Subject: Disinfection robot for our rental fleet

Hello,

We rent cleaning machines to clinics, hotels and schools. We now need a self-driving indoor robot that sprays disinfectant as a fine fog and treats surfaces with UVC light. We would take 150 a year. Customers are not gentle: machines get bumped, pushed about and overfilled, and they ride in vans, where we reckon with knocks of 2 g.

It should carry 15 litres, fog at least 2.5 litres an hour from a height of 1.25 m or more, and have at least 100 W of lamps that reach the walls on every side. The lamps must never burn with anyone in the room. We need six hours on a mixed round, 0.8 m/s, ramps of 1 in 12 (it must hold there if the power fails) and 10 mm door sills. It has to stop for people and stairs.

For our lifts and vans, keep it within 520 mm wide, 560 mm deep, 1,600 mm high and 80 kg empty. It must use the docks we own. Their nose is 180 mm wide, with sprung contacts 34 and 49 mm above the floor, the upper one positive. They give 29 V and 8 A, and press with 10 N in all.

Staff fill it from a can, so the filler can be no higher than 1.2 m, and an overfill must not reach the electrics. They must be able to wipe out the tank by hand. One technician should change the battery in 15 minutes.

We are aiming at a works cost of 7,000 euros, with no more than 60,000 euros of tooling in total. You build special machines in small batches, and I know your limits: two fitters, and a lathe that takes 300 mm between centres.

Regards,
Fleet purchasing

**Design reasoning**

**1. What the round asks of the machine**

I take 69 kg empty, so 84 kg full. On a 1 in 12 ramp the full robot pulls back with 84 × 9.81 × 0.083 = 68 N. Rolling resistance of about 2 % adds 16 N. Other cases are a 2 g knock in the van, a full tank at a sill, and a push high on the body.

**2. Six wheels, two of them sprung**

Two driven wheels and one caster would be simplest. But even with the wheels at ±230 mm, the brief's width limit, the support is only ±115 mm wide halfway back. Four casters at ±171 mm do better: even turned inward, their wheels stand at ±155 mm, and the empty robot overturns at a side push of about 105 N, 1 m up (677 N × 0.155 m). With casters at ±146 mm, in a base 460 mm wide, 88 N would do it.

Rigid drive wheels between four casters would lose grip on uneven floors, so each is pressed down by a spring: 52.5 mm × 3.38 N/mm = 177 N. With about 40 N of its own weight, each tyre presses with 217 N. Springs 6 mm shorter would leave 197 N, and at a sill only 14 N of thrust to spare instead of 60 N. The tread is soft, 55 Shore A, for a friction of 0.65; at 0.5 the full robot would stall at a sill.

A swing arm would let thrust and braking change that load. I use a milled aluminium carrier that slides straight up on two 12.7 mm hardened rods, 10 mm each way between rubber buffers. The wheel stands 54 mm outside the rods, so 217 N gives 11.7 N m. Half of that on each rod is at most about 29 MPa at rest.

**3. Hub motors and brakes**

- Ramp: 84 N × 0.0825 m / 2 = 3.5 N m a wheel, against 5 rated and 12 peak.
- Speed: 93 rpm on a 165 mm tyre is 0.8 m/s.
- Parking: two spring-applied brakes of 4 N m hold 97 N against 68 N, and close when the drive rail is dead.

Direct drive needs no gearbox, belt or extra bearings, which helps the cost aim.

**4. A steel base with the battery in the middle**

The floor plate is 6.35 mm steel, with two bent 4.76 mm bridges that carry the casters. If one caster takes 400 N, its wing bends over 97.5 mm with the wheel turned outward: 39 N m on a 70 × 4.76 section, or 148 MPa.

The mixed round should average about 210 W. A 25.6 V, 50 Ah lithium iron phosphate pack holds 1,280 Wh and weighs 11 kg. Lead-acid at about 35 Wh/kg would weigh 37 kg and take the robot to 95 kg, over the limit. The pack lies low and slides out to the rear through the bridge. A bent strap holds it behind, and solid EPDM backs it in front.

**5. A front that gives way, and still docks**

Front skirt, lower band and contact holder form one sliding bumper. From its creep speed of 0.1 m/s the robot needs 2 mm to trip, 5 mm for a 0.05 s delay and 3.3 mm to brake. The stroke is 14 mm, and a buffer gives 2 mm more. Two springs hold it out with 22 N, so the dock's 10 N does not trip it. The copper strips are 8 mm high, at the dock's two heights.

At 0.8 m/s, sensors must do the stopping: 213 mm of braking at 1.5 m/s² plus the delay is about 255 mm. The lidar looks out through a 26 mm gap between base and body. On the head it would miss low obstacles. Four laser sensors look down through the same gap, and meet the floor some 300 mm beyond the casters.

**6. Fog from a pool of constant depth**

The liquid in the tank falls by about 245 mm from full to empty, but the ultrasonic discs want about 30 mm over them. An atomizer on the tank's floor would therefore fail for most of the round. A pump lifts liquid into a small tray under the lid, and six overflow holes hold its level. A blower pushes air past a baffle and over the pool, and the mist climbs a 50 mm pipe in the chimney.

Tray, atomizer, valve, float and pump all hang from one cover over a 152 × 135 mm hand hole. They come out together through the right side, and the tank is then open for wiping.

**7. Where an overfill goes**

The filler is on the shoulder, with its rim at 1,057 mm. A standpipe spills from 16.3 L into a downpipe that ends under the robot. The same pipe drains a tray under the tank. The filler pipe slides in an O-ring on the lid, which takes up the moulded tank's height. The ring's socket stands 86 mm tall, so that the pipe is 298 mm long, just inside the lathe's 300 mm.

**8. Lamps in the corners**

Four 32 W tubes stand in the body's corners, so that each side of the room faces two. Two relays in series feed them, and close only while four presence sensors all see nobody move. An open lead reads as a person.

**9. Covers within the tooling money**

One injection mould for a cover 436 mm wide and 776 mm high could use up most of the 60,000 euros. The large covers are therefore vacuum formed in 3 mm ABS and ASA, or cut flat. Only the small head is injection moulded, because it needs screw wells, a spigot and a lipped joint.

**10. Cables**

Power and data climb through separate rubber entries, 204 mm apart. Motor leads loop, with slack for the wheel's stroke. No fixed cable crosses the battery's way out.

**Making**

- Plates, brackets and walls: laser-cut, bent and tapped, mostly from three thicknesses of sheet.
- Carriers: milled from bar. Frame posts and chimney: sawn from extrusions, with the ends tapped.
- Covers: vacuum formed and routed, or cut from flat sheet; the skirts lean 2 mm over their height for release.
- Tank: rotationally moulded HDPE. Tank lid, hand hole cover and cradles: routed PP. Pipe fittings: turned PP.
- Contact holder, ducts, camera mount and screen pod: printed, since 150 a year does not repay a mould.
- Bought: hub motors, casters, battery, driver, computers, sensors, lamps, atomizer, pump and blower.

**Assembly and service**

1. Screw the rear guide rods and the bridges to the floor plate. Slide on the carriers, then lock the front rods, which the carriers have set.
2. Fit battery tray, driver bracket, battery and strap, then springs and top plate.
3. Slide on the bumper, and screw on the rear skirt.
4. Add the body deck and posts, spill tray, tank, lid and fog unit.
5. Add the equipment walls, top plate, chimney and reflectors.
6. Hang the shells, turn in the tubes, then fit left panel, shoulder and head. The right panel goes on last, and comes off first for cleaning.

**Check against the brief**

- 15 L: met at rest and on the ramp; it spills from 16.3 L, 20 mm higher, and the ramp lifts the liquid by at most 141 / 12 = 12 mm at the standpipe. Braking down the ramp lifts it by 90 × (1 / 12 + 1.5 / 9.81) = 21 mm, so the standpipe must grow before release. Slosh in hard braking is to be tested.
- 2.5 L/h of fog: the atomizer is rated at 3; to be tested. Height: met, the lowest jets are at 1,390 mm, against 1,250.
- 100 W of lamps: met, 128 W. Reach, and darkness with people present: to be tested. Passive infrared misses people who keep still, so radar sensors must join the four before release.
- Six hours: missed once the pack has aged by 2 %, as 1,280 / 210 = 6.1 h when new; the 210 W are to be tested. A 60 Ah pack must take its place before release: 1,536 / 210 = 7.3 h when new, and six until it has aged to 82 %, when it is due for change. It is 2 kg heavier and about 240 × 0.2 = 48 mm longer, for which strap and cables must move to the rear. Only 39 mm are then left between pack and key switch, so the plugs and leads there have to be laid out anew. Fog alone gives about four hours now, and five then.
- 0.8 m/s and the ramp, held without power: met by calculation.
- 10 mm sill: met by calculation, from rest and full, if the tread brings its friction of 0.65. The tyres then grip with 434 × 0.65 = 282 N, against 209 N for the front casters (219 N with the larger pack) and 13 N of rolling resistance. That takes at most 232 × 0.0825 / 2 = 9.6 N m a wheel, against a peak of 12. This is to be tried from rest, also on a floor damp with fog. The tyres themselves need 0.54 to climb; a tread that brings less when damp must be changed.
- Stopping for people and stairs: to be tested, also at a slant to the stairs. The laser sensors meet the floor at ±135 mm, 36 mm inside the casters' tracks and 309 mm ahead of their wheels. After 255 mm of stopping 54 mm are left, so a caster can cross an edge that lies less than about 34° off the robot's path (36 / 54 = tan 34°). Turned out by 23° instead of 15°, the sensors would look along the casters' tracks; this is to be settled before release.
- Size: met, 510 × 502 × 1,411 mm over the screw heads and key switch, against 520 × 560 × 1,600.
- 80 kg: 69 kg estimated, 71 kg with the larger pack; to be weighed.
- Dock: met for heights, polarity and force, for the 8 A (the fuse is 15 A), and for the nose's width, 180 mm in a recess of 203 mm. The nose's height has to be asked of the buyer: 54 mm above the floor are free.
- Filler height: met, 1,057 mm, against 1,200. Overfill: to be tested for the electrics; it still wets the floor, as told below.
- Tank wiped by hand: through the hand hole, with the fog unit out; reach into the corners is to be tested.
- Battery in 15 minutes: four skirt screws, two strap screws and the plugs; to be tested.
- 2 g: the battery strap sees about 92 MPa on average, 110 MPa with the larger pack, and more beside its screws; strap and whole robot are to be tested. The strap's DX51D has no guaranteed yield strength, so it must become S235, 3.04 mm thick like the driver bracket. The brakes hold only 97 / 677 = 0.14 g, so the robot also needs lashing points, which are not in the model yet.
- Lathe: 298 mm leaves only 2 mm; to be tested with chuck and pipe centre in place. If they take more, a taller socket must shorten the pipe.
- 7,000 euros and 60,000 euros of tooling: not costed; parts, moulds and the hours of two fitters for 150 a year have to be added up first. Formed covers, bent sheet and bought hub motors serve them.

None of the changes named above is in the model below yet, and it also lacks the valve, the lip and the sealed shoulder that an overfill calls for. Two more weak spots must be dealt with before release. With the caster wheels turned inward, the empty robot rocks on its springs at a side push of about 38 N, 1 m up: (677 − 434) × 0.155. Push tests must show whether it needs low ballast.

And an overfill ends on the customer's floor, where people can slip. A float valve must shut the filler pipe just above 15 L, and hold against a full pipe, so that staff see the neck fill. That column, 0.41 m high from the lid's underside, presses on the 44 mm bore with about 6 N, so a float on a lever, and its room beside the fog unit's tray, have to be worked out. What still runs over at the neck reaches the stop button, 95 mm away. Button and screen are sealed to IP65; the shoulder and the foot of the screen pod must be sealed too, and a lip must lead the liquid clear of lamp bays and vents; to be tested.

design.py (build123d, millimetres) builds the pieces and their assembly, and ends with product, the parts list, where each made piece names the folder of its shop programs. Its other words: bodies: what moves as one, the first standing still; joins: how the copies of a body hold; joints: a tree, each at 0 in the pose drawn; stops: copies that meet at the end of a range; rolls: how it runs on the floor; springs: their two ends; cables: drawn only; order: each copy with the way it comes from, and how far; show: about six seconds of the product at work; along: threaded on before the wire is fixed; carries: the load of its use; yearly: how many are made in a year; spec: the ratings, loads, sizes and flows of such a product; drives: what moves each axis; tools: tool points with their payload. Part 1 of 4:

FILE: design.py
"""Self-driving disinfection robot: ultrasonic fog from a chimney, four UVC tubes, two sprung hub motors."""

import functools
import math

from build123d import *


# ---- Stock
WALL = 3  # formed and flat covers, ABS and ASA
SHEET, PLATE, THICK_PLATE = 1.9, 4.76, 6.35
SHEET_BEND, PLATE_BEND = 2, 5  # inside radii
MIRROR, COPPER, PCB = 0.61, 1.52, 1.6
CLEAR = {3: 3.4, 4: 4.5, 5: 5.5, 6: 6.6, 8: 9}  # clearance holes
PITCH = {3: 0.5, 4: 0.7, 5: 0.8, 6: 1, 8: 1.25}
PILOT = {2.2: 1.95, 2.9: 2.3}  # for tapping screws in printed plastic
CLINCH_HOLE = 5.4  # for self-clinching nuts M4
SINK = 13.44  # across the head of an M6 countersunk screw, ISO 10642
SEAM, BOND, FORMED_BOND = 0.4, 0.1, 0.18  # gap between covers; glue lines

# ---- Outlines in plan: half width, half depth, crown radius of front and rear, corner radius
BASE = (253, 250, 1400, 100)
BODY = (218, 226, 1000, 95)
PLATEAU = (110, 121, 1000, 20)

# ---- Base covers; levels are (height, inset from the outline)
BAND_Z, SKIRT_Z, BEVEL_Z, BASE_TOP = 28, 70, 175, 188
BAND_LEVELS = ((BAND_Z, 9), (BAND_Z + 4, 5.5), (SKIRT_Z, 0))
SKIRT_DRAFT, SKIRT_BLEND = 2, 10
SKIRT_LEVELS = ((SKIRT_Z + SEAM, 0), (BEVEL_Z, SKIRT_DRAFT), (BASE_TOP, 15))
SKIRT_LEAN = math.atan2(SKIRT_DRAFT, BEVEL_Z - SKIRT_Z - SEAM)
SKIRT_OPENING = (406, 396, 50)
SKIRT_SCREW_Y, SKIRT_SCREW_Z = 18, (100, 150)
NOTCH_FOOT, NOTCH_HEAD, NOTCH_TOP = 124, 103, 57  # half widths and height of the charging recess
SONAR_D, SONAR_PITCH, SONAR_Z = 12, 17, 147
SONAR_X = (-245, -138, -42, 42, 138, 245)
REAR_SONAR_X = (-138, 138)
PANEL_HOLE, KEY_X, KEY_Z = 22.5, 55, 140  # 22 mm panel devices, IEC 60947-5-1
STRIP_L, STRIP_W, STRIP_LEG, STRIP_Z = 140, 8, 16, (34, 49)
HOLDER_FACE, HOLDER_BACK = -232, -224
LEAD_WAY = 7  # behind each end of a strip: its leg goes through with the lead already soldered on

# ---- Bumper: front skirt, lower band and contact holder slide back as one
STROKE, OVERTRAVEL = 14, 2  # from the creep speed of 0.1 m/s the robot stops in 10.5, trip included; the nose stands 16 ahead of the body, and a buffer gives the last 2
SLIDE_D, SLIDE_PLAY, SLIDE_FLANGE, SLIDE_X, SLIDE_Y, SIDE_SLIDE_Y = 8, 0.4, (14, 1.5), 45, -178, -50
FULL_STROKE = STROKE + OVERTRAVEL
SLIDE_TRAVEL = FULL_STROKE + 1
FOOT_W, FOOT_TOP, HOLDER_LAP = 116, 60, (200, 90, 4)  # the lap is width, top and thickness
BUMPER_Z, BUMPER_X, BUMPER_PITCH, FLAG, FORK_H = 52, 52, 19, (2.4, 19, 10), 22
RETURN_X, RETURN_WIRE, RETURN_D, RETURN_COILS, RETURN_FREE, RETURN_POCKET = 28, 1.1, 12, 11, 57, 6  # 11 N each as fitted, 23 N pressed
END_BUFFER = (14, 25, 4, 6)  # diameter, length, stud and its length

# ---- Chassis
EDGE_BREAK = 0.5  # chamfer on the cut edges that a hand meets under the robot
FLOOR_Z = 25
FLOOR_TOP = FLOOR_Z + THICK_PLATE
WEB_TOP = FLOOR_TOP + PLATE
ROOF_Z = 180  # underside of the base's top plate
ROOF_TOP = ROOF_Z + PLATE
ROOF = (231, 221, 1378, 78)
MID_Y = 6  # casters and battery lie this far back, which leaves the bumper its stroke
CASTER_X, CASTER_Y, CASTER_H, CASTER_D, TRAIL, CASTER_HOLES, CASTER_ROOM = 171, 170, 80, 63, 16, 46, 51
WING_TOP = CASTER_H + PLATE
BRIDGE_W, BRIDGE_LEG, BRIDGE_END = 70, 89.5, 205
BRIDGE_HOLES = (140, 44)
GAP_X, GAP_Y = 150, 100
PILLAR = (15.875, ROOF_Z - WING_TOP, 6, 15)  # posts are bar size, length, thread and its depth
BATTERY, POLE_UP, CHARGE_PORT = (160, 240, 132), 112, (56, 98)
BATTERY_Z = WEB_TOP + SHEET
PAD, PAD_SQUEEZED, PAD_SIZE, PAD_UP = 6, 4, (112, 30), 28
BATTERY_STOP_H, BATTERY_STOP_Z, TIP_ROOM = 74, 82, 6
STRAP_FACE = BATTERY[1] / 2 + PAD_SQUEEZED  # from the battery's middle
STRAP_W, STRAP_H, STRAP_FOOT, STRAP_X, STRAP_Y = 120, 46, 26, 12, 143
LIDAR_Y, LIDAR_Z, LIDAR_HOLES, LIDAR_EARS = -151, 161, 43, 47
RISER_X, RISER_Y, GROMMET_HOLE = 102, 176, 24
DRIVER, DRIVER_Z, DRIVER_HOLES, DRIVER_SHEET, DRIVER_BRACKET = (120, 80, 31), 102, (132, 40), 3.04, (150, 96)
DRIVER_Y = MID_Y - STRAP_FACE - DRIVER_SHEET
FOOT_END = DRIVER_Y - END_BUFFER[1] - STROKE
CONTACTOR_AT, FUSE_AT, DIODES_AT, CHARGE_RELAY_AT, SWITCHGEAR_PITCH = (112, -100), (110, 128), (174, 134), (112, -160), 48
POWER_LANES = ((RISER_X + 4, RISER_Y + 3, 5.5), (RISER_X - 3.5, RISER_Y - 3, 5.5), (RISER_X - 4, RISER_Y + 5.5, 4), (RISER_X + 4.5, RISER_Y - 5, 3))  # x, y and diameter of the cables that climb through the lidar gap
DATA_LANES = ((-RISER_X - 4, RISER_Y + 3, 4), (4 - RISER_X, RISER_Y - 3.5, 4), (3.5 - RISER_X, RISER_Y + 5, 4))

# ---- Drive and suspension
WHEEL_X, WHEEL_D, WHEEL_W = 184, 165, 45
AXLE_Z, AXLE_D, AXLE_FLATS, AXLE_SLOT = WHEEL_D / 2, 16, 13, 16.1
CARRIER_X, CARRIER_W, CARRIER_L, CARRIER_GAP = 130, 36, 136, 64
CARRIER_LOW, CARRIER_BEAM, CARRIER_TOP = -6, 20, 62  # heights above the axle
GUIDE_Y, GUIDE_ROD, BUSHING, BUSH_LEAD = 50, (12.7, ROOF_Z - FLOOR_TOP, 6, 15), (22.225, 31.75), 0.4  # ball bushing LMB8UU on a 1/2 inch shaft
PILOT_D, PILOT_L, PILOT_PLAY, PILOT_LEAD, FLOATING_HOLE = 9, 5.5, 0.03, 0.4, 9.6  # the guide rods' spigots
PILOT_WASHER = (6.4, 17, 3)  # DIN 7349, thick enough to span their holes
CAP_HOLES, CAP_THREAD, CAP_L, CAP_T = (22, 28), 14, 44, 9.53
CAP_Z = AXLE_Z - AXLE_FLATS / 2 - CAP_T
SPRING_WIRE, SPRING_D, SPRING_COILS, SPRING_FREE, SPRING_SEAT_D, SPRING_POCKET = 3, 32, 10, 129, 33, 3
SEAT_FLANGE, SEAT_D, SEAT_SPIGOT, SEAT_NOSE, SEAT_L, SEAT_THREAD = 4, 36, (25.4, 12), 18, 45.5, 13
SPRING_Z = AXLE_Z + CARRIER_BEAM - SPRING_POCKET
SPRING_L = ROOF_Z - SEAT_FLANGE - SPRING_Z
BUFFER_D, BUFFER_L, BUFFER_STUD = 16, 25, 10
BRAKE_ROOM_X, BRAKE_ROOM = 137.5, (40, 56, 5)  # a notch in each side of the floor plate, into which the brake sinks as the lower buffer gives
DROOP, BUMP = round(CAP_Z - FLOOR_TOP - BUFFER_L, 2), ROOF_Z - SEAT_L - BUFFER_L - SPRING_Z  # about 10 each way, buffer to buffer

# ---- Body covers
BODY_Z, BODY_TOP, SHELL_Y = 214, 990, 128
PANEL_HALF, PANEL_TOP, PANEL_CUT, PANEL_PROUD, PANEL_EDGE = 111, 840, (44, 53), 8, 7
REAR_PANEL_TOP = 960
BAY_X, BAY_Z, BAY_ANGLE, ROUTED = (152, 196), (242, 956), 34, 3.2
LIGHT_HEAD, LIGHT_FOOT, LIGHT_Z, LIGHT_W = 102, 81, 902, 9
SLIT_W, SLIT_Z = 9, 836
UPPER_WINDOW, UPPER_WINDOW_Z, LENS_BAR = (86, 27), 975, (41, 7)
EYE, EYE_Z = (62, 18), 480
INSERT_BACK, LIGHT_BACK, BOARD_GAP = -213, -215, 2
LIGHT_SCREWS = ((-55, 930), (55, 930), (0, 858))
HATCH, HATCH_Z, COVER_LAP, COVER_SCREW_PITCH = (150, 570), 595, 20, 260
VENT_Z, FILTER, FILTER_HOLES = (378, 755), (123, 120, 10), 105  # 120 mm fan filter
PANEL_X, PANEL_SCREW_Y, PANEL_SCREW_Z, PANEL_SCREW_HOLE = 214.5, 121, (270, 600, 930), 5  # the side panels grow past their screws
CLEAT, CLEAT_HOLE, CLEAT_X = (20, 19.05, 9.525, 3.175), 12, 125
CLEAT_LIFT = 1.5  # the lower cleats slide on their pins as the covers grow
PRESENCE_Z, PRESENCE_D, SPEAKER_Z = 925, 16, 400
SENSOR_SLOT, FRONT_SENSOR_W, FRONT_CAMERA = (80.4, 20.4), 46, (32, 16)  # the camera's x and width

# ---- Body frame
DECK_Z = 217
DECK_TOP = DECK_Z + THICK_PLATE
GAP_POST = (19.05, DECK_Z - ROOF_TOP, 8, 17)
POST_L, POST_W, POST_R, POST_THREAD = 752, 20, 46, 16  # 20 x 20 slot 6 profile, POST_R out from the corner's centre
TOP_Z = DECK_TOP + POST_L
TOP_TOP = TOP_Z + PLATE
FLANGE = 24
SIDE_WALL_X, SIDE_WALL_W, SIDE_WALL_SCREW, WALL_OPENING, WALL_OPENING_Z = 174, 216, 90, (184, 280, 12), 820
REAR_WALL_Y, REAR_WALL_W, REAR_WALL_SCREW, REAR_WALL_FEET = 153, 240, 60, (44, 84)
REAR_FACE = REAR_WALL_Y + SHEET
WALL_GROMMET_X, WALL_GROMMET_Z = 97, (725, 880)
BALLAST_Y, BALLAST_Z, BALLAST_PITCH = 25, 560, 164
BOARD, BOARD_HOLES, BOARD_Z, STANDOFF = (140, 90), (130, 80), 800, 8
COMPUTER_Z, COMPUTER_HOLES = 660, (140, 80)
CONVERTER_Z, CONVERTER_HOLES = 530, (120, 50)
FUSE_BLOCK_Z, FUSE_BLOCK_PITCH = 435, 112
RELAY_X, RELAY_Z, GUARD_Z, RELAY_PITCH = 36, 372, 316, 44
FAN_Z, FAN_HOLES, SPEAKER_PITCH = 915, 50, 62
CLIFF_X, CLIFF_Y, CLIFF_DIP, CLIFF_TOE = 66, 200, 40, 15
CLIFF_BACK, CLIFF_PITCH, CLIFF_SLOT, CLIFF_SENSOR = 14, 27, (9, 21), (16, 14, 10)

# ---- Lamps; radii run out from the corner's centre
LAMP_R, LAMP_D, LAMP_L, LAMP_CAP, LAMP_CAP_FLOOR = 75, 15, 687, (19, 17), 7
LAMP_PIN, LAMP_PIN_PITCH = (2.35, 7), 4.75  # cap G5, IEC 60061
SOCKET_D, SOCKET_L, SOCKET_NIPPLE = 22, 13, 6
MIRROR_R, MIRROR_BACK, MIRROR_LIP, LEAD_HOLE = POST_R + POST_W / 2, 11, (86, 29), 6
BAY_CAP_H, BAY_SCREW_DROP, BAY_TAB = 17, 11, 18

# ---- Shoulder, screen, chimney, head
SHOULDER_LEVELS = ((BODY_TOP, 0), (997, 1.5), (1002, 6.5))
PLATEAU_Z, SHOULDER_EDGE = 1052, 8
SPACER_X, SPACER_Y, SHOULDER_SPACER = 92, (-25, 100), (12.7, PLATEAU_Z - WALL - TOP_TOP, 4, 11)
SCREEN, SCREEN_Y, SCREEN_Z, SCREEN_LEAN, SCREEN_BACK = (246, 172, 8), -229, 1005, 35, 18
VESA, VESA_UP = 75, 90  # VESA 75
POD_HALF, POD_UP, POD_HEEL = 118, 152, -46
POD_SCREW_X, POD_SCREW_Y = 80, (-104, -70)
CHIMNEY, CHIMNEY_WALL, CHIMNEY_PORTS, HEAD_Z = (118, 80, 9), 2.5, (102, 64), 1352
CHIMNEY_L, CHIMNEY_THREAD = HEAD_Z - TOP_TOP, 16
HEAD_SEAM = 1382
BOWL_ROWS = ((HEAD_Z, 121, 83, 11), (1366, 180, 142, 36), (HEAD_SEAM - 2, 188, 150, 40), (HEAD_SEAM, 187, 149, 39.5))
LID_ROWS = ((HEAD_SEAM, 186, 148, 39), (HEAD_SEAM + 1.5, 185.8, 147.8, 38.9), (1400, 160, 124, 34), (1411, 104, 72, 22))
HEAD_SCREWS, HEAD_WALL, HEAD_LAP, HEAD_BOSS_Z = (74, 118), 2.5, 1.3, 1378
JET, JET_Z, TOP_SLOT, TOP_SLOT_Y, OUTLET_D = (29, 5), 1393, (52, 4), 47, 46
FILLER_AT, STOP_AT = (45, 80), (-50, 80)
CHIMNEY_SEAL, SEAL_GRIP = (132, 94, 6), 1.9
NECK_FLANGE, NECK_SCREW_R, NECK_D, NECK_L, NECK_THREAD = (78, 4), 34, 58, 22, (48, 4)
NECK_GASKET, NECK_Z = 1.5, PLATEAU_Z + 1.25
NECK_DEPTH, NECK_MOUTH, NECK_RELIEF, CAP_RELIEF, CAP_THREAD_L, CAP_NOSE = 22.5, 3.5, (48.6, 6), (42.5, 6), 12.5, 40
CAP_D, CAP_FLANGE, CAP_KNOB, CAP_H, CAP_CHAMFER, CAP_WASHER, WASHER_SQUEEZED = 56, 5, 34, 27, 1.5, 3, 2.1
CAP_PLUG = NECK_DEPTH + WASHER_SQUEEZED

# ---- Fog unit
SPILL_TRAY, SPILL_RIM = (272, 272, 18, 36), (296, 296, 48)  # floor width and depth, height, corner radius; the trimmed flange
TONGUE = (60, 212, 16)  # the tray runs on under the drain cock: width, end and corner radius
TANK, TANK_WALL, TANK_CORNER, TANK_EDGE, TANK_MOUTH = (260, 260, 372), 4, 30, 8, (214, 214, 16)
CRADLE_X, CRADLE_T, CRADLE_H, CRADLE_HORN = 70, 20, 38, (10, 20)
TANK_Z = DECK_TOP + WALL + CRADLE_H
TANK_TOP = TANK_Z + TANK[2]
SUMP_W, SUMP_ROOT, SUMP_Y, SUMP_Z = 44, 3, (40, 174), (-22, 14)  # heights from the tank's underside
OVERFLOW_AT, OVERFLOW_PIPE, OVERFLOW_Z, DOWNPIPE = (-108, -90), (20, 2), (244, 534), (25, 2)  # 15 L stand at 514; it spills from 16.3 L, short of the pool
DOWNPIPE_L, DOWNPIPE_GROMMET = round(DECK_TOP + WALL - FLOOR_Z), 31
GASKET, GASKET_SQUEEZED = 10, 6.8  # set by the tie rod nuts, about 100 N each
LID, LID_T, LID_THREAD, LID_Z = (254, 254, 27), 20, 12, TANK_TOP + GASKET_SQUEEZED
LID_TOP = LID_Z + LID_T
ROD_X, ROD_Y, ROD_L, ROD_HOLE = 156, 55, 460, 6.2
HAND_HOLE, HAND_HOLE_AT, HAND_HOLE_LAP, HAND_HOLE_STUDS, COVER_STUD_L = (152, 135, 10), (-28, -36.5), 15, (169, 132), 45
HAND_COVER_Z = LID_TOP + WASHER_SQUEEZED
HAND_COVER_TOP = HAND_COVER_Z + LID_T
TRAY, TRAY_RIM, TRAY_WALL, TRAY_HOLES, TRAY_LEAD_HOLE = (124, 94, 75, 16), (146, 129, 10), 2, (116, 116), 5  # it hangs under the hand hole, and passes through it
TRAY_HANGER, STUD_L = (12.7, 80, 4, 12), 20  # a stud that runs home in one hole keeps 8 in the other
TRAY_Z = HAND_COVER_Z - TRAY_HANGER[1] - TRAY[2]
TRAY_GRIP = TRAY_WALL + 0.1  # under its screws: the flange thins least in forming
ATOMIZER, ATOMIZER_AT, ATOMIZER_PITCH, POOL = (112, 64, 32), (HAND_HOLE_AT[0], HAND_HOLE_AT[1] - 10), 80, 30
DISC_SINK, OVERFLOW_D, OVERFLOW_HEAD = 3, 8, 4  # six holes pass 3 L/min under this head
RISER_AT, VALVE_AT, FLOAT_AT, LEVEL_AT = (8, -3.5), (-66, -3.5), (-44, -3), (90, 40)
FLOAT_L, LEVEL_L = 126, 370  # the pool wets all of the tray's float
GLANDS = ((-79, ATOMIZER_AT[1]), *[(x, HAND_HOLE_AT[1] + TRAY_HOLES[1] / 2) for x in (-44, -66)])  # atomizer, pump, valve
PUMP_H, PUMP_BARB, RISER_TUBE, RISER_L, RISER_Z = 52, 20, (10, 2), 50, TRAY_Z - 30
PUMP_Z = TANK_Z + TANK_WALL + 6 + PUMP_H
PUMP_HOSE, FOG_HOSE, HOSE_GRIP, HOSE_LAP = (14, 2), (56, 3), 0.2, (20, 25)  # diameter and wall; how far a hose is stretched, and how far each is pushed on
PUMP_HOSE_L = round(RISER_Z + HOSE_LAP[0] - PUMP_Z - 1)
PIPE_D, PIPE_WALL, RING = 50, 2, 2.5
RING_LEAD, RING_LEAD_ANGLE, RING_LEAD_ROUNDS = 3, 15, (0.3, 2)  # lead-in for the O-ring, ISO 3601-2; radii at its tip and its root
SOCKET_OUT, SOCKET_SPIGOT, SOCKET_H, SOCKET_DEPTH, SOCKET_RING = 62, 54, 86, 20, 54  # so high that the filler pipe goes between the lathe's centres
SOCKET_GROOVE = SOCKET_H - 9
SPIGOT_D, SPIGOT_BORE, SPIGOT_L, RING_GROOVE = 45.6, 36, 18, 3.15
PIPE_Z = LID_TOP + SOCKET_H - SOCKET_DEPTH
PIPE_FLOAT = 4  # the filler pipe hangs from above and slides in the lid's O-ring, and so takes up the moulded tank's height
LINER_L, STUB_L = 404, 50  # between them the tray lifts 225, and leaves by the right side
FOG_HOSE_Z = HAND_COVER_Z + STUB_L - HOSE_LAP[1]
FOG_HOSE_L = round(HEAD_Z - LINER_L + HOSE_LAP[1] - FOG_HOSE_Z - 2)
FILLER_PIPE_L = round(NECK_Z - NECK_L - PIPE_FLOAT - PIPE_Z)
DUCT_AT, DUCT_BORE, DUCT_PITCH = (90, -52), (27, 50), 76
BLOWER_D, BLOWER_W, BLOWER_OFFSET, BLOWER_UP, BLOWER_EAR = 94, 33, 19, 72, 39
INTAKE_Z, INTAKE_BORE, INTAKE_WALL, INTAKE_FLANGE = LID_TOP + BLOWER_UP, 62, 3, (132, 3)
BAFFLE_X, BAFFLE_Y, BAFFLE_W, BAFFLE_H, BAFFLE_SCREW_X, BAFFLE_PITCH = 72, DUCT_AT[1], 56, 50, 59, 30
COCK_Z, COCK_BORE, G14 = TANK_Z + sum(SUMP_Z) / 2, 6, (13.157, 1.337)  # G1/4, ISO 228
COCK_STEM, COCK_HOLE, COCK_FLANGE, COCK_SEAL, COCK_SEAL_SQUEEZED = 12, 17, (20, 2), 2, 1.6
COCK_L, DRAIN_OPENING = 62, 64

X, Y, Z = Vector(1, 0, 0), Vector(0, 1, 0), Vector(0, 0, 1)
SIDES = (1, -1)
BASED = (Align.CENTER, Align.CENTER, Align.MIN)
HUNG = (Align.CENTER, Align.CENTER, Align.MAX)


# ---- Geometry shared by the pieces
def grid(across, along, x=0, y=0):
    """The four corners of a hole pattern."""
    return [(x + i * across / 2, y + j * along / 2) for j in SIDES for i in SIDES]


def ring(radius, count, start=0, x=0, y=0):
    turns = [math.radians(start + 360 * k / count) for k in range(count)]
    return [(x + radius * math.cos(t), y + radius * math.sin(t)) for t in turns]


def spot(at, way=Z, across=None):
    return Plane(Vector(at), x_dir=across, z_dir=way).location


def spots(points, z, way=Z):
    return [spot((x, y, z), way, X) for x, y in points]


def corner(form):
    half_w, half_d, crown, radius = form
    return half_w - radius, half_d - crown + math.sqrt((crown - radius) ** 2 - (half_w - radius) ** 2)


def on_face(form, x, z, inset=0, end=-1, lean=0):
    """A frame on the front (end -1) or the rear of an outline, its z pointing out and its y up."""
    _, half_d, crown, radius = form
    cx, cy = corner(form)
    if abs(x) > cx * crown / (crown - radius):
        cx = math.copysign(cx, x)
    else:
        cx, cy, radius = 0, half_d - crown, crown
    sin = (x - cx) / radius
    out = Vector(sin, end * math.sqrt(1 - sin * sin), 0)
    return spot(Vector(cx, end * cy, z) + out * (radius - inset), out + Z * math.tan(lean), Z.cross(out))


def skirt_inset(z):
    return (z - SKIRT_Z - SEAM) * math.tan(SKIRT_LEAN)


def on_skirt(x, z, end):
    return on_face(BASE, x, z, skirt_inset(z), end, SKIRT_LEAN)


def on_flank(i, y, z):
    return spot((i * (BASE[0] - skirt_inset(z)), y, z), X * i + Z * math.tan(SKIRT_LEAN), Y)


def plan(form, inset=0, z=0):
    """The crowned, round-cornered outline of base and body."""
    _, half_d, crown, radius = form
    cx, cy = corner(form)
    start = math.asin(cx / (crown - radius))
    arc = [(cx + (radius - inset) * math.sin(t), cy + (radius - inset) * math.cos(t)) for t in (start, start / 2 + math.pi / 4, math.pi / 2)]
    with BuildSketch(Plane.XY.offset(z)) as outline:
        with BuildLine():
            for i in SIDES:
                ThreePointArc((-arc[0][0], i * arc[0][1]), (0, i * (half_d - inset)), (arc[0][0], i * arc[0][1]))
                Line((i * arc[2][0], -cy), (i * arc[2][0], cy))
                for j in SIDES:
                    ThreePointArc(*[(i * x, j * y) for x, y in arc])
        make_face()
    return outline.sketch


def rounded(z, width, depth, radius):
    with BuildSketch(Plane.XY.offset(z)) as outline:
        RectangleRounded(width, depth, radius)
    return outline.sketch


def parallel(points, by):
    """An open polyline moved to its left, with mitred corners."""
    normals = [Vector(a[1] - b[1], b[0] - a[0]).normalized() for a, b in zip(points, points[1:])]
    moves = [(m + n) / (1 + m.dot(n)) * by for m, n in zip(normals[:1] + normals, normals + normals[-1:])]
    return [(p[0] + move.X, p[1] + move.Y) for p, move in zip(points, moves)]


def prism(form, inset, z0=BODY_Z, z1=BODY_TOP):
    with BuildPart() as solid:
        extrude(plan(form, inset, z0), amount=z1 - z0, dir=Z)
    return solid.part


def hull(sections):
    with BuildPart() as solid:
        loft(sections, ruled=True)
    return solid.part


def folded(middle, thickness, radius, plane=Plane.XZ):
    """The section of a bent sheet about its middle line."""
    left, right = parallel(middle, thickness / 2), parallel(middle, -thickness / 2)
    with BuildSketch(plane) as section:
        Polygon(*right, *left[::-1], align=None)
        for k in range(1, len(middle) - 1):
            a, b, c = (Vector(p) for p in middle[k - 1:k + 2])
            inner, outer = (left, right) if (b - a).cross(c - b).Z > 0 else (right, left)
            for point, size in ((inner[k], radius), (outer[k], radius + thickness)):
                fillet(section.vertices().sort_by_distance(Vector(point))[0], size)
    return section.sketch


def hat(half, low, high, end):
    """Middle line of a top-hat section: its web at low, its wings at high."""
    return [(-end, high), (-half, high), (-half, low), (half, low), (half, high), (end, high)]


def holes(pattern, plane=Plane.XY):
    """Round holes from (diameter, places) pairs."""
    with BuildSketch(plane) as circles:
        for d, places in pattern:
            with Locations(*places):
                Circle(d / 2)
    return circles.sketch


def turned(points):
    """A solid about z from (radius, height) points."""
    with BuildPart() as solid:
        with BuildSketch(Plane.XZ):
            Polygon(*points, align=None)
        revolve(axis=Axis.Z)
    return solid.part


def trapezoid(inset, top=BODY_TOP, radius=5):
    """The outline of the light strip, seen from the front."""
    line = parallel([(-LIGHT_HEAD, BODY_TOP), (-LIGHT_FOOT, LIGHT_Z), (LIGHT_FOOT, LIGHT_Z), (LIGHT_HEAD, BODY_TOP)], inset)
    (foot, low), (head, high) = line[2:]
    head = foot + (head - foot) * (top - low) / (high - low)
    with BuildSketch(Plane.XZ) as outline:
        Polygon((-head, top), (-foot, low), (foot, low), (head, top), align=None)
        fillet(outline.vertices().group_by(Axis.Y)[0], radius)
    return outline.sketch


def notch(inset=0, below=0):
    """The charging recess, seen from the front."""
    foot = NOTCH_FOOT + below * (NOTCH_FOOT - NOTCH_HEAD) / (NOTCH_TOP - BAND_Z)
    head, top = NOTCH_HEAD - inset / 2, NOTCH_TOP - inset
    with BuildSketch(Plane.XZ) as outline:
        Polygon((-foot + inset * 1.3, BAND_Z - below), (foot - inset * 1.3, BAND_Z - below), (head, top), (-head, top), align=None)
    return outline.sketch


# ---- Places that several pieces share
CASTERS = grid(2 * CASTER_X, 2 * CASTER_Y, 0, MID_Y)
CASTER_SCREWS = [p for i in SIDES for p in grid(CASTER_HOLES, CASTER_HOLES, i * CASTER_X)]
BRIDGE_SCREWS = [p for j in SIDES for p in grid(*BRIDGE_HOLES, 0, MID_Y + j * CASTER_Y)]
BRIDGE_SINKS = spots(grid(*BRIDGE_HOLES), WEB_TOP) + spots([(i * CASTER_X, 0) for i in SIDES], CASTER_H, -Z)
BRIDGE_TAPS = [(5, [(i * STRAP_X, STRAP_Y - CASTER_Y) for i in SIDES])]
GAP_POSTS = grid(2 * GAP_X, 2 * GAP_Y)
SPRINGS = [(i * CARRIER_X, 0) for i in SIDES]
GUIDES = [(i * CARRIER_X, j * GUIDE_Y) for i in SIDES for j in SIDES]
PILOTS = GUIDES[::2]
STRAP_SCREWS = grid(2 * STRAP_X, 2 * STRAP_Y, 0, MID_Y)
SLIDES = [(i * SLIDE_X, SLIDE_Y) for i in SIDES]
BUMPER_SCREWS = [(i * BUMPER_X + j * BUMPER_PITCH / 2, BUMPER_Z) for i in SIDES for j in SIDES]
RETURNS = [(i * RETURN_X, BUMPER_Z) for i in SIDES]
RETURN_L = DRIVER_Y - FOOT_END + RETURN_POCKET
DRIVER_SCREWS = grid(*DRIVER_HOLES, 0, DRIVER_Z)
DRIVER_TAPS = [(4, DRIVER_SCREWS + RETURNS + [(0, BUMPER_Z)]), (3, BUMPER_SCREWS)]
SWITCHGEAR_SCREWS = [(x, y + j * SWITCHGEAR_PITCH / 2) for x, y in (CONTACTOR_AT, FUSE_AT, DIODES_AT) for j in SIDES]
CHARGE_RELAY_SCREWS = [(CHARGE_RELAY_AT[0], CHARGE_RELAY_AT[1] + j * RELAY_PITCH / 2) for j in SIDES]
FLOOR_TAPS, ROOF_TAPS = [(6, BRIDGE_SCREWS), (5, SPRINGS)], [(4, SWITCHGEAR_SCREWS + CHARGE_RELAY_SCREWS)]
BRACKET_X, BRACKET_Y = 196, 52
BRACKET_SCREWS = grid(2 * BRACKET_X, 2 * BRACKET_Y)
LIDAR_BRACKET_SCREWS = grid(2 * LIDAR_EARS, 30, 0, LIDAR_Y)
RISERS = [(i * RISER_X, RISER_Y) for i in SIDES]
SKIRT_SCREWS, SIDE_SLIDES = ([on_flank(i, y, z) for i in SIDES for z in SKIRT_SCREW_Z] for y in (SKIRT_SCREW_Y, SIDE_SLIDE_Y))
SONARS = [on_skirt(x, SONAR_Z, -1) for x in SONAR_X] + [on_skirt(x, SONAR_Z, 1) for x in REAR_SONAR_X]
CHARGE_PLACE, KEY_PLACE = (on_skirt(i * KEY_X, KEY_Z, 1) for i in SIDES)

BAY_WAYS = [(i, j, Vector(i * math.sin(math.radians(BAY_ANGLE)), j * math.cos(math.radians(BAY_ANGLE)))) for j in (-1, 1) for i in SIDES]
BAYS = [spot((i * corner(BODY)[0], j * corner(BODY)[1], 0), Z, way) for i, j, way in BAY_WAYS]
POSTS = [tuple((bay * Pos(POST_R, 0)).position)[:2] for bay in BAYS] + grid(2 * PANEL_X - POST_W, 2 * PANEL_SCREW_Y)
CLEATS = [on_face(BODY, i * CLEAT_X, 0, WALL + BOND, j) * Rot(-90, 0, 0) for j in (-1, 1) for i in SIDES]
CLEAT_PINS = [tuple((cleat * Pos(0, CLEAT_HOLE)).position)[:2] for cleat in CLEATS]
FOOT_HOLE = 15  # from a wall's inner face to the screws in its flanges
WALL_SCREWS = grid(2 * (SIDE_WALL_X + FOOT_HOLE), 2 * SIDE_WALL_SCREW) + [(i * REAR_WALL_SCREW, REAR_WALL_Y + FOOT_HOLE) for i in SIDES]
RODS = grid(2 * ROD_X, 2 * ROD_Y)
CLIFFS = [Location((i * CLIFF_X, j * CLIFF_Y, DECK_TOP), (0, 0, 90 - 90 * j - i * j * CLIFF_TOE)) for j in SIDES for i in SIDES]  # y points outward
CLIFF_EYE = Rot(90 - CLIFF_DIP, 0, 0) * Pos(0, 0, CLIFF_BACK)  # the beam runs along its -z
CLIFF_EARS = [(i * CLIFF_PITCH / 2, 4) for i in SIDES]
CLIFF_SCREWS = [tuple((cliff * Pos(ear)).position)[:2] for cliff in CLIFFS for ear in CLIFF_EARS]
DECK_TAPS = [(6, RODS), (4, WALL_SCREWS), (3, CLIFF_SCREWS)]
PANEL_SCREWS = [(i * PANEL_SCREW_Y, z) for z in PANEL_SCREW_Z for i in SIDES]
INTAKE_SCREWS = grid(FILTER_HOLES, FILTER_HOLES, 0, INTAKE_Z)
COVER_STUDS = grid(*HAND_HOLE_STUDS, *HAND_HOLE_AT)
SPACERS = [(i * SPACER_X, y) for y in SPACER_Y for i in SIDES]
POD_SCREWS = [(i * POD_SCREW_X, y) for y in POD_SCREW_Y for i in SIDES]
NECK_SCREWS = ring(NECK_SCREW_R, 3, 90, *FILLER_AT)
SCREEN_WIRE = (0, -95)
COVER_SCREWS = [(i * (HATCH[0] + COVER_LAP) / 2 + i * 2, HATCH_Z + k * COVER_SCREW_PITCH) for k in (-1, 0, 1) for i in SIDES]
FILTER_SCREWS = [p for z in VENT_Z for p in grid(FILTER_HOLES, FILTER_HOLES, 0, z)]
COVER_Y = BODY[1] + PANEL_PROUD
SCREEN_PLACE = Location((0, SCREEN_Y, SCREEN_Z), (90 - SCREEN_LEAN, 0, 0))
POD_PLACE = SCREEN_PLACE * Pos(0, VESA_UP, -SCREEN_BACK)
HANGERS = grid(*TRAY_HOLES, *HAND_HOLE_AT)
DUCT_SCREWS = [(DUCT_AT[0], DUCT_AT[1] + j * DUCT_PITCH / 2) for j in SIDES]
BAFFLE_SCREWS = [(BAFFLE_SCREW_X, BAFFLE_Y + j * BAFFLE_PITCH / 2) for j in SIDES]
ATOMIZER_SCREWS = [(ATOMIZER_AT[0] + i * ATOMIZER_PITCH / 2, ATOMIZER_AT[1]) for i in SIDES]
LEDS = [(x, LIGHT_Z + LIGHT_W / 2) for x in range(-60, 61, 24)]
LEDS += [(i * round(LIGHT_FOOT - LIGHT_W / 2 + (z - LIGHT_Z) * (LIGHT_HEAD - LIGHT_FOOT) / (BODY_TOP - LIGHT_Z)), z) for i in SIDES for z in (920, 948, 976)]
LEVEL_LEDS = [(0, z) for z in (848, 868, 888)]

# Screw places on the walls, as (across, height)
BALLAST_SCREWS = grid(2 * BALLAST_Y, BALLAST_PITCH, 0, BALLAST_Z)
SPEAKER_SCREWS = [(i * SPEAKER_PITCH / 2, SPEAKER_Z) for i in SIDES]
BOX_SCREWS = grid(*COMPUTER_HOLES, 0, COMPUTER_Z) + grid(*CONVERTER_HOLES, 0, CONVERTER_Z) + [(i * FUSE_BLOCK_PITCH / 2, FUSE_BLOCK_Z) for i in SIDES]
RELAYS = [(RELAY_X, RELAY_Z), (-RELAY_X, RELAY_Z), (RELAY_X, GUARD_Z)]  # lamps, fog, and the guard in series with the first
BOX_SCREWS += [(x + i * RELAY_PITCH / 2, z) for x, z in RELAYS for i in SIDES]
FAN_SCREWS, BOARD_SCREWS = grid(FAN_HOLES, FAN_HOLES, 0, FAN_Z), grid(*BOARD_HOLES, 0, BOARD_Z)
WALL_GROMMETS = [(i * WALL_GROMMET_X, z) for z in WALL_GROMMET_Z for i in SIDES]


# ---- Chassis
def floor_blank():
    """The rear guide rod of each pair stands in a reamed hole. The front one floats in its hole until the carrier has set it."""
    with BuildPart() as plate:
        with BuildSketch() as outline:
            with Locations((0, MID_Y)):
                RectangleRounded(2 * CARRIER_X + CARRIER_W + 8, 2 * (CASTER_Y - CASTER_ROOM), 10)
                RectangleRounded(2 * BRIDGE_LEG, 2 * CASTER_Y + BRIDGE_W, 8)
            fillet(outline.vertices().filter_by(lambda v: abs(abs(v.X) - BRIDGE_LEG) < 0.01 and abs(v.Y) < CASTER_Y - CASTER_ROOM + 10), 10)
            with PolarLocations(BRAKE_ROOM_X, 2):
                RectangleRounded(*BRAKE_ROOM, align=(Align.MIN, Align.CENTER), mode=Mode.SUBTRACT)
            fillet(outline.vertices().filter_by(lambda v: abs(v.X) > CARRIER_X + CARRIER_W / 2 and abs(v.Y) < GUIDE_Y), BRAKE_ROOM[2])
            with Locations(*[(x, y + SLIDE_TRAVEL / 2) for x, y in SLIDES]):
                SlotCenterToCenter(SLIDE_TRAVEL, SLIDE_FLANGE[0] + 3, rotation=90, mode=Mode.SUBTRACT)
        extrude(amount=THICK_PLATE)
        extrude(holes(FLOOR_TAPS + [(CLEAR[6], STRAP_SCREWS), (FLOATING_HOLE, GUIDES[1::2]), (DOWNPIPE[0] + 1, [OVERFLOW_AT])]), amount=THICK_PLATE, mode=Mode.SUBTRACT)
        extrude(holes([(8, grid(2 * CARRIER_X - CAP_HOLES[0], CAP_HOLES[1]))]), amount=THICK_PLATE, mode=Mode.SUBTRACT)  # through these and the notches a key reaches the axle caps from below
        with Locations(*spots(PILOTS, THICK_PLATE)):
            CounterSinkHole(PILOT_D / 2, PILOT_D / 2 + PILOT_LEAD, THICK_PLATE, 90)
    return plate.part


def make_floor_plate():
    """Hands that lift the robot reach under it, so the rim and every edge of the underside are chamfered."""
    with BuildPart() as plate:
        add(floor_blank())
        under, top = plate.faces().filter_by(Plane.XY).sort_by(Axis.Z)
        chamfer(under.edges() + top.outer_wire().edges(), EDGE_BREAK)
    return plate.part


def bridge_section():
    return folded(hat(BRIDGE_LEG, FLOOR_TOP + PLATE / 2, CASTER_H + PLATE / 2, BRIDGE_END), PLATE, PLATE_BEND)


def bridge_blank():
    """The battery slides out through the rear one; the slots in the front one guide the bumper, and hold it against its springs."""
    with BuildPart() as bridge:
        extrude(bridge_section(), amount=BRIDGE_W / 2, both=True)
        fillet(bridge.edges().filter_by(Axis.Z).filter_by(lambda e: abs(e.center().X) > BRIDGE_END - 1), 6)
        extrude(holes(BRIDGE_TAPS + [(CLEAR[6], CASTER_SCREWS)]), amount=WING_TOP, mode=Mode.SUBTRACT)
        with BuildSketch():
            with Locations(*[(x, MID_Y - CASTER_Y - y - SLIDE_TRAVEL / 2) for x, y in SLIDES]):
                SlotOverall(SLIDE_D + SLIDE_TRAVEL, SLIDE_D + SLIDE_PLAY, rotation=90)
        extrude(amount=WEB_TOP, mode=Mode.SUBTRACT)
        with Locations(*BRIDGE_SINKS):
            CounterSinkHole(CLEAR[6] / 2, SINK / 2, PLATE, 90)
    return bridge.part


def make_caster_bridge():
    """Its long edges are chamfered; the chamfers run out in the round corners."""
    with BuildPart() as bridge:
        extrude(bridge_section(), amount=BRIDGE_W / 2, both=True)
        chamfer(bridge.edges().filter_by(Plane.XZ), EDGE_BREAK)
        add(bridge_blank(), mode=Mode.INTERSECT)
    return bridge.part


def spacer(d, length, thread, depth):
    """A round post, tapped from both ends."""
    with BuildPart() as post:
        Cylinder(d / 2, length, align=BASED)
        chamfer(post.edges().filter_by(GeomType.CIRCLE), 0.5)
        for end in (Plane.XY.offset(length), Plane(origin=(0, 0, 0), z_dir=-Z)):
            with Locations(end):
                Hole(thread / 2, depth)
    return post.part


def make_pillar():
    return spacer(*PILLAR)


def make_gap_post():
    return spacer(*GAP_POST)


def make_shoulder_spacer():
    return spacer(*SHOULDER_SPACER)


def make_tray_hanger():
    return spacer(*TRAY_HANGER)


def make_base_top_plate():
    """Closes the base. It holds the guide rods and springs, and the switchgear hangs under it."""
    with BuildPart() as plate:
        extrude(Pos(0, STROKE / 2) * plan(ROOF), amount=PLATE, dir=Z)
        extrude(holes(ROOF_TAPS + [(CLEAR[6], CASTERS + GUIDES), (CLEAR[8], GAP_POSTS), (CLEAR[5], SPRINGS), (CLEAR[4], BRACKET_SCREWS + LIDAR_BRACKET_SCREWS),
                                   (GROMMET_HOLE, RISERS), (DOWNPIPE_GROMMET, [OVERFLOW_AT])]), amount=PLATE, mode=Mode.SUBTRACT)
        extrude(Pos(0, LIDAR_Y) * rounded(0, 57, 57, 5), amount=PLATE, mode=Mode.SUBTRACT)
    return plate.part


def make_battery_tray():
    """A channel from bridge to bridge, in which the battery slides."""
    half, low = BATTERY[0] / 2 + SHEET_BEND + SHEET / 2, SHEET / 2
    with BuildPart() as tray:
        extrude(folded([(-half, 22), (-half, low), (half, low), (half, 22)], SHEET, SHEET_BEND), amount=STRAP_FACE + STRAP_FOOT, both=True)
        extrude(holes([(CLEAR[5], grid(2 * STRAP_X, 2 * STRAP_Y))]), amount=SHEET, mode=Mode.SUBTRACT)
    return tray.part


def end_stop(j, width, height, thickness, radius):
    """An angle at the battery's rear (j = 1) or front end. Its origin lies under the battery's middle."""
    upright = j * (STRAP_FACE + thickness / 2)
    with BuildPart() as stop:
        extrude(folded([(j * (STRAP_FACE + STRAP_FOOT), thickness / 2), (upright, thickness / 2), (upright, height)], thickness, radius, Plane.YZ), amount=width / 2, both=True)
        fillet(stop.edges().filter_by(Axis.Y).group_by(Axis.Z)[-1], 5)
        extrude(holes([(CLEAR[5], [(i * STRAP_X, j * STRAP_Y) for i in SIDES])]), amount=thickness, mode=Mode.SUBTRACT)
    return stop.part


def make_battery_strap():
    """With the rear skirt and this off, the battery is drawn out by its handle."""
    return end_stop(1, STRAP_W, STRAP_H, SHEET, SHEET_BEND)


def make_driver_bracket():
    """The battery's front stop; it carries the wheel driver, and the bumper's springs, switches and buffer."""
    with BuildPart() as bracket:
        add(end_stop(-1, *DRIVER_BRACKET, DRIVER_SHEET, 3))
        extrude(Pos(0, 0, -BATTERY_Z) * holes(DRIVER_TAPS, Plane.XZ.offset(STRAP_FACE)), amount=DRIVER_SHEET, dir=-Y, mode=Mode.SUBTRACT)
    return bracket.part


def make_battery_pad():
    with BuildPart() as pad:
        extrude(rounded(0, *PAD_SIZE, 4), amount=PAD)
    return pad.part


def make_battery_stop():
    """Solid EPDM, 70 Shore A, bonded to the driver bracket. In a knock it keeps the pack off the stud and screw tips, which end in its holes."""
    tips = [(x, z - BATTERY_STOP_Z) for _, places in DRIVER_TAPS for x, z in places if abs(x) < PAD_SIZE[0] / 2]
    with BuildPart() as stop:
        extrude(rounded(0, PAD_SIZE[0], BATTERY_STOP_H, 4), amount=PAD_SQUEEZED)
        extrude(holes([(TIP_ROOM, tips)]), amount=PAD_SQUEEZED, mode=Mode.SUBTRACT)
    return stop.part


def make_lidar_bracket():
    with BuildPart() as bracket:
        extrude(folded(hat(36, -SHEET / 2, ROOF_Z - LIDAR_Z - SHEET / 2, LIDAR_EARS + 8), SHEET, SHEET_BEND), amount=28, both=True)
        extrude(holes([(CLEAR[3], grid(LIDAR_HOLES, LIDAR_HOLES)), (CLINCH_HOLE, grid(2 * LIDAR_EARS, 30)), (12, [(0, 0)])]), amount=ROOF_Z - LIDAR_Z, both=True, mode=Mode.SUBTRACT)
    return bracket.part


def make_skirt_bracket():
    """Hangs from the top plate outside the wheel, and backs the seam of the skirts. The rear skirt is screwed to it, and the front one slides in its slots; it serves on either side."""
    leg = lambda z: (BASE[0] - skirt_inset(z) - WALL - SHEET / 2, z)
    high = ROOF_Z - SHEET / 2
    with BuildPart() as bracket:
        extrude(folded([(BRACKET_X - 8, high), (BRACKET_X + 39, high), leg(164), leg(88)], SHEET, SHEET_BEND), amount=BRACKET_Y + 10, both=True)
        with BuildSketch(Plane.XY.offset(ROOF_Z)):
            with Locations((BRACKET_X, 0)):
                RectangleRounded(64, 80, 6)
        extrude(amount=-SHEET, mode=Mode.SUBTRACT)
        with Locations(*spots(BRACKET_SCREWS[::2], ROOF_Z), *[on_flank(1, j * SKIRT_SCREW_Y, z) for j in SIDES for z in SKIRT_SCREW_Z]):
            Hole(CLINCH_HOLE / 2, 6)
        with BuildSketch(*[on_flank(1, j * (BRACKET_Y + 10), z) for j in SIDES for z in SKIRT_SCREW_Z]):
            SlotCenterToCenter(2 * (BRACKET_Y + 10 + SIDE_SLIDE_Y + SLIDE_TRAVEL), SLIDE_D + 1)
        extrude(amount=-6, mode=Mode.SUBTRACT)
    return bracket.part


# ---- Suspension
def carrier_outline():
    with BuildSketch(Plane.YZ) as outline:
        with Locations((0, CARRIER_LOW)):
            Rectangle(CARRIER_L, CARRIER_TOP - CARRIER_LOW, align=BASED[1:])
        with Locations((0, CARRIER_BEAM)):
            RectangleRounded(CARRIER_GAP, CARRIER_TOP, 8, align=BASED[1:], mode=Mode.SUBTRACT)
    return outline.sketch


def make_wheel_carrier():
    """It slides straight up, so that thrust and braking leave the wheel's load alone. Its origin is on the axle, whose flat lies on the floor of the slot."""
    with BuildPart() as carrier:
        extrude(carrier_outline(), amount=CARRIER_W / 2, both=True)
        Box(CARRIER_W, AXLE_SLOT, AXLE_FLATS, mode=Mode.SUBTRACT)
        with Locations(*[(0, j * GUIDE_Y, CARRIER_TOP) for j in SIDES]):
            Hole(BUSHING[0] / 2)
        chamfer(carrier.edges().filter_by(GeomType.CIRCLE).filter_by(lambda e: abs(e.radius - BUSHING[0] / 2) < 0.01), BUSH_LEAD)
        with Locations((0, 0, CARRIER_BEAM)):
            Hole(SPRING_SEAT_D / 2, SPRING_POCKET)
        with Locations(*spots(grid(*CAP_HOLES), CARRIER_LOW, -Z)):
            Hole(3, CAP_THREAD)
    return carrier.part


def pilot_line():
    """From the tip of a guide rod's spigot to its shoulder, which is z = 0."""
    r, pilot = GUIDE_ROD[0] / 2, (PILOT_D - PILOT_PLAY) / 2
    return [(pilot - PILOT_LEAD, -PILOT_L), (pilot, PILOT_LEAD - PILOT_L), (pilot, 0), (r - 0.2, 0), (r, 0.2)]


def make_guide_rod():
    """Its spigot stands in the floor plate. The upper end is screwed fast with the carrier on."""
    d, length, thread, depth = GUIDE_ROD
    with BuildPart() as rod:
        add(turned([(0, -PILOT_L), *pilot_line(), (d / 2, length - 0.5), (d / 2 - 0.5, length), (0, length)]))
        with Locations(spot((0, 0, length)), spot((0, 0, -PILOT_L), -Z)):
            Hole(thread / 2, depth)
    return rod.part


def make_axle_cap():
    """Bears on the axle's flat, 0.5 clear of the carrier; its screws take 4 N m."""
    with BuildPart() as cap:
        extrude(rounded(0, CARRIER_W, CAP_L, 5), amount=CAP_T)
        extrude(holes([(CLEAR[6], grid(*CAP_HOLES))]), amount=CAP_T, mode=Mode.SUBTRACT)
    return cap.part


def groove(root, rim, low, width):
    return turned([(root, low), (rim, low), (rim, low + width), (root, low + width)])

def make_spring():
    """The room that the coil takes as fitted."""
    with BuildPart() as spring:
        Cylinder(SPRING_D / 2, SPRING_L, align=BASED)
        Hole(SPRING_D / 2 - SPRING_WIRE)
    return spring.part


def make_bumper_spring():
    """The room that the coil takes as fitted."""
    return pipe(RETURN_D, RETURN_WIRE, RETURN_L)


def seat_line():
    r, nose, neck = SEAT_SPIGOT[0] / 2, SEAT_NOSE / 2, SEAT_FLANGE + SEAT_SPIGOT[1]
    return [(nose, SEAT_L), (nose, neck + 6), (r, neck), (r, SEAT_FLANGE), (SEAT_D / 2, SEAT_FLANGE), (SEAT_D / 2, 0)]


def make_spring_seat():
    """Centres the spring's upper end, and carries the bump buffer on its nose."""
    with BuildPart() as seat:
        add(turned([(0, SEAT_L), *seat_line(), (0, 0)]))
        with Locations(spot((0, 0, SEAT_L)), spot((0, 0, 0), -Z)):
            Hole(2.5, SEAT_THREAD)
    return seat.part


# ---- Base covers
def cover_body(levels, wall, open_end):
    """The solid inside a formed base cover's outer face (wall 0) or inner face. It runs on past its open end, which comes first in levels."""
    (z0, i0), (z1, i1) = levels[:2]
    line = [(open_end, i0 + (i1 - i0) * (open_end - z0) / (z1 - z0)), *levels[1:], (levels[-1][0], 100)]
    return hull([plan(BASE, i, z) for z, i in parallel(line, math.copysign(wall, z1 - z0))[:-1]])


def band_body(wall=0):
    return cover_body(BAND_LEVELS[::-1], wall, SKIRT_Z + 4 + wall)


def skirt_body(wall=0):
    """The bevel blends into the wall and the top."""
    with BuildPart() as solid:
        add(cover_body(SKIRT_LEVELS, wall, SKIRT_Z - 4 - wall))
        fillet([edge for edge in solid.edges() if edge.center().Z > BEVEL_Z - WALL and edge.bounding_box().size.Z < 0.01], SKIRT_BLEND - wall)
    return solid.part


def band_opening():
    """What is trimmed out of the bands' floor. The casters swivel in its corners, also while the bumper is pressed."""
    with BuildSketch() as opening:
        add(plan(BASE, 19))
        with Locations(*[(x, y if y > 0 else y - STROKE) for x, y in CASTERS]):
            Circle(CASTER_ROOM)
    return opening.sketch


def parting(end):
    """Where the front (-1) or rear covers of the base end; the bumper's stroke lies between them."""
    return Plane(origin=Y * (end * SEAM / 2 + min(0, end * FULL_STROKE)), z_dir=Y * end)


def band(end):
    """Its upper edge is solvent-welded to the skirt's."""
    with BuildPart() as half:
        add(band_body())
        add(band_body(WALL), mode=Mode.SUBTRACT)
        split(bisect_by=Plane.XY.offset(SKIRT_Z + SEAM - FORMED_BOND), keep=Keep.BOTTOM)
        extrude(band_opening(), amount=SKIRT_Z, dir=Z, mode=Mode.SUBTRACT)
        extrude(notch(below=2), amount=BASE[1] + 5, dir=-Y, mode=Mode.SUBTRACT)
        split(bisect_by=parting(end))
    return half.part


def make_lower_band():
    return band(-1)


def make_rear_band():
    return band(1)


def skirt_holes(end):
    """(place, diameter) of each hole in the front (-1) or rear skirt."""
    found = [(place * Pos(0, j * SONAR_PITCH / 2), SONAR_D) for place in SONARS for j in SIDES]
    found += [(place, CLEAR[4]) for place in SKIRT_SCREWS + SIDE_SLIDES] + [(KEY_PLACE, PANEL_HOLE), (CHARGE_PLACE, PANEL_HOLE)]
    return [(place, d) for place, d in found if place.position.Y * end > 0]


def skirt(end):
    with BuildPart() as half:
        add(skirt_body())
        add(skirt_body(WALL), mode=Mode.SUBTRACT)
        split(bisect_by=Plane.XY.offset(SKIRT_Z + SEAM))
        split(bisect_by=parting(end))
        extrude(rounded(ROOF_Z, *SKIRT_OPENING), amount=20, mode=Mode.SUBTRACT)
        for place, d in skirt_holes(end):
            with Locations(place):
                Cylinder(d / 2, 4 * WALL, mode=Mode.SUBTRACT)
    return half.part


def make_front_skirt():
    return skirt(-1)


def make_rear_skirt():
    return skirt(1)


def make_contact_holder():
    """Fills the band's recess under a hood, and is bonded behind band and skirt. Its foot slides on the front bridge; a flag on each side breaks the beam of a bumper switch."""
    width, top, thick = HOLDER_LAP
    low = NOTCH_TOP - SEAM - 2
    with BuildPart() as lap:
        with Locations((0, -BASE[1], low)):
            Box(width, BASE[1] + HOLDER_BACK, top - low, align=(Align.CENTER, Align.MIN, Align.MIN))
        add(prism(BASE, WALL + thick, SKIRT_Z - thick, top), mode=Mode.SUBTRACT)
        add(hull([plan(BASE, inset, z) for z, inset in parallel([*BAND_LEVELS[1:], SKIRT_LEVELS[1]], WALL + FORMED_BOND)]), mode=Mode.INTERSECT)
    with BuildPart() as holder:
        extrude(notch(SEAM), amount=BASE[1], dir=-Y)
        add(Pos(0, 1, 0) * band_body(), mode=Mode.INTERSECT)
        split(bisect_by=Plane.XZ.offset(-HOLDER_BACK))
        add(lap.part)
        extrude(Pos(0, HOLDER_FACE, 0) * notch(2.4, below=2), amount=30, dir=-Y, mode=Mode.SUBTRACT)
        with Locations((0, HOLDER_BACK, WEB_TOP)):
            Box(FOOT_W, FOOT_END - HOLDER_BACK, FOOT_TOP - WEB_TOP, align=(Align.CENTER, Align.MIN, Align.MIN))
        with Locations(*[(i * BUMPER_X, FOOT_END, BUMPER_Z) for i in SIDES]):
            Box(*FLAG, align=(Align.CENTER, Align.MIN, Align.CENTER))
        with Locations(*[(i * (STRIP_L - LEAD_WAY) / 2, HOLDER_BACK, z) for i in SIDES for z in STRIP_Z]):
            Box(LEAD_WAY + 0.2, 20, STRIP_W + 0.2, mode=Mode.SUBTRACT)
        with Locations(*[spot((x, FOOT_END, z), Y) for x, z in RETURNS]):
            Hole(RETURN_D / 2 + 0.4, RETURN_POCKET)
        with Locations(*spots(SLIDES, WEB_TOP, -Z)):
            Hole(2.5, 9)  # for M4 inserts
    return holder.part


def make_charging_strip():
    half = (STRIP_L - COPPER) / 2
    with BuildPart() as strip:
        extrude(folded([(-half, -STRIP_LEG), (-half, COPPER / 2), (half, COPPER / 2), (half, -STRIP_LEG)], COPPER, 1.5), amount=STRIP_W / 2, both=True)
        extrude(holes([(3, [(0, 3.5 - STRIP_LEG)])], Plane.YZ), amount=STRIP_L, both=True, mode=Mode.SUBTRACT)  # the lead is soldered through it from the inner side, before the strip is bonded in
    return strip.part


# ---- Body frame
def make_body_deck():
    with BuildPart() as deck:
        extrude(plan(BODY, WALL + 1), amount=THICK_PLATE, dir=Z)
        extrude(holes(DECK_TAPS + [(CLEAR[8], GAP_POSTS), (CLEAR[5], POSTS), (4, CLEAT_PINS), (GROMMET_HOLE, RISERS), (DOWNPIPE[0] + 1, [OVERFLOW_AT])]), amount=THICK_PLATE, mode=Mode.SUBTRACT)
        with BuildSketch(*[Pos(0, 0, -DECK_TOP) * cliff * Pos(0, CLIFF_EARS[0][1]) for cliff in CLIFFS]):
            RectangleRounded(*CLIFF_SLOT, 3)
        extrude(amount=THICK_PLATE, mode=Mode.SUBTRACT)
    return deck.part


def make_cliff_mount():
    """A hood over a slot in the deck, which aims its sensor down and out. Its origin is where the beam enters the slot."""
    (_, low_y, low_z), (_, high_y, high_z) = ((CLIFF_EYE * Pos(0, j * (CLIFF_SENSOR[1] / 2 + 1))).position for j in (-1, 1))
    nose = CLIFF_SLOT[1] / 2 + CLIFF_EARS[0][1] + 2
    with BuildPart() as mount:
        with BuildSketch(Plane.YZ):
            Polygon((low_y, 0), (nose, 0), (nose, 3), (high_y, high_z), (low_y, low_z), align=None)
        extrude(amount=CLIFF_SENSOR[0] / 2 + 1, both=True)
        extrude(Pos(0, CLIFF_EARS[0][1]) * rounded(0, CLIFF_PITCH + 8, 10, 3), amount=3)
        with Locations(CLIFF_EYE):
            Hole(4)
        extrude(holes([(CLEAR[3], CLIFF_EARS)]), amount=3, mode=Mode.SUBTRACT)
    return mount.part


def make_top_plate():
    with BuildPart() as plate:
        with BuildSketch() as outline:
            add(plan(BODY, WALL + 1))
            with Locations((0, -BODY[1])):
                RectangleRounded(2 * LIGHT_HEAD + 22, 84, 6, mode=Mode.SUBTRACT)
        extrude(amount=PLATE)
        extrude(holes([(CLEAR[5], POSTS + grid(*CHIMNEY_PORTS)), (CLEAR[4], WALL_SCREWS + SPACERS), (4, CLEAT_PINS),
                       (PIPE_D + 1, [(0, 0), FILLER_AT]), (GROMMET_HOLE, [SCREEN_WIRE, STOP_AT])]), amount=PLATE, mode=Mode.SUBTRACT)
    return plate.part


def post_section():
    """20 x 20 profile with four slots of 6 and a core hole of 4.2."""
    slot = [(10.1, 3.1), (8.2, 3.1), (8.2, 5.5), (6.6, 5.5), (4, 2.9)]
    with BuildSketch() as section:
        RectangleRounded(POST_W, POST_W, 1.5)
        Circle(2.1, mode=Mode.SUBTRACT)
        with PolarLocations(0, 4):
            Polygon(*slot, *[(x, -y) for x, y in slot[::-1]], align=None, mode=Mode.SUBTRACT)
    return section.sketch


def make_frame_post():
    with BuildPart() as post:
        extrude(post_section(), amount=POST_L)
        with Locations(spot((0, 0, POST_L)), spot((0, 0, 0), -Z)):
            Hole(2.5, POST_THREAD)
    return post.part


def frame_wall(width, feet, face_holes):
    """A channel that stands between deck and top plate. Its inner face is y = 0, and its flanges point to +y."""
    low, high = DECK_TOP + SHEET / 2, TOP_Z - SHEET / 2
    with BuildPart() as wall:
        extrude(folded([(FLANGE, low), (SHEET / 2, low), (SHEET / 2, high), (FLANGE, high)], SHEET, SHEET_BEND, Plane.YZ), amount=width / 2, both=True)
        places = [(i * feet, FOOT_HOLE) for i in SIDES]
        extrude(holes([(CLEAR[4], places)], Plane.XY.offset(DECK_TOP)), amount=SHEET, mode=Mode.SUBTRACT)
        extrude(holes([(CLINCH_HOLE, places)], Plane.XY.offset(TOP_Z)), amount=-SHEET, mode=Mode.SUBTRACT)
        extrude(holes(face_holes, Plane.XZ), amount=-SHEET, mode=Mode.SUBTRACT)
    return wall.part


def make_side_wall():
    """The blower's intake passes through the opening on the left; on the right the hand hole's cover comes out with the tray."""
    with BuildPart() as wall:
        add(frame_wall(SIDE_WALL_W, SIDE_WALL_SCREW, [(CLINCH_HOLE, BALLAST_SCREWS + SPEAKER_SCREWS), (80, [(i * 50, 300) for i in SIDES])]))
        extrude(window(0, WALL_OPENING_Z, *WALL_OPENING), amount=SHEET, dir=Y, mode=Mode.SUBTRACT)
    return wall.part
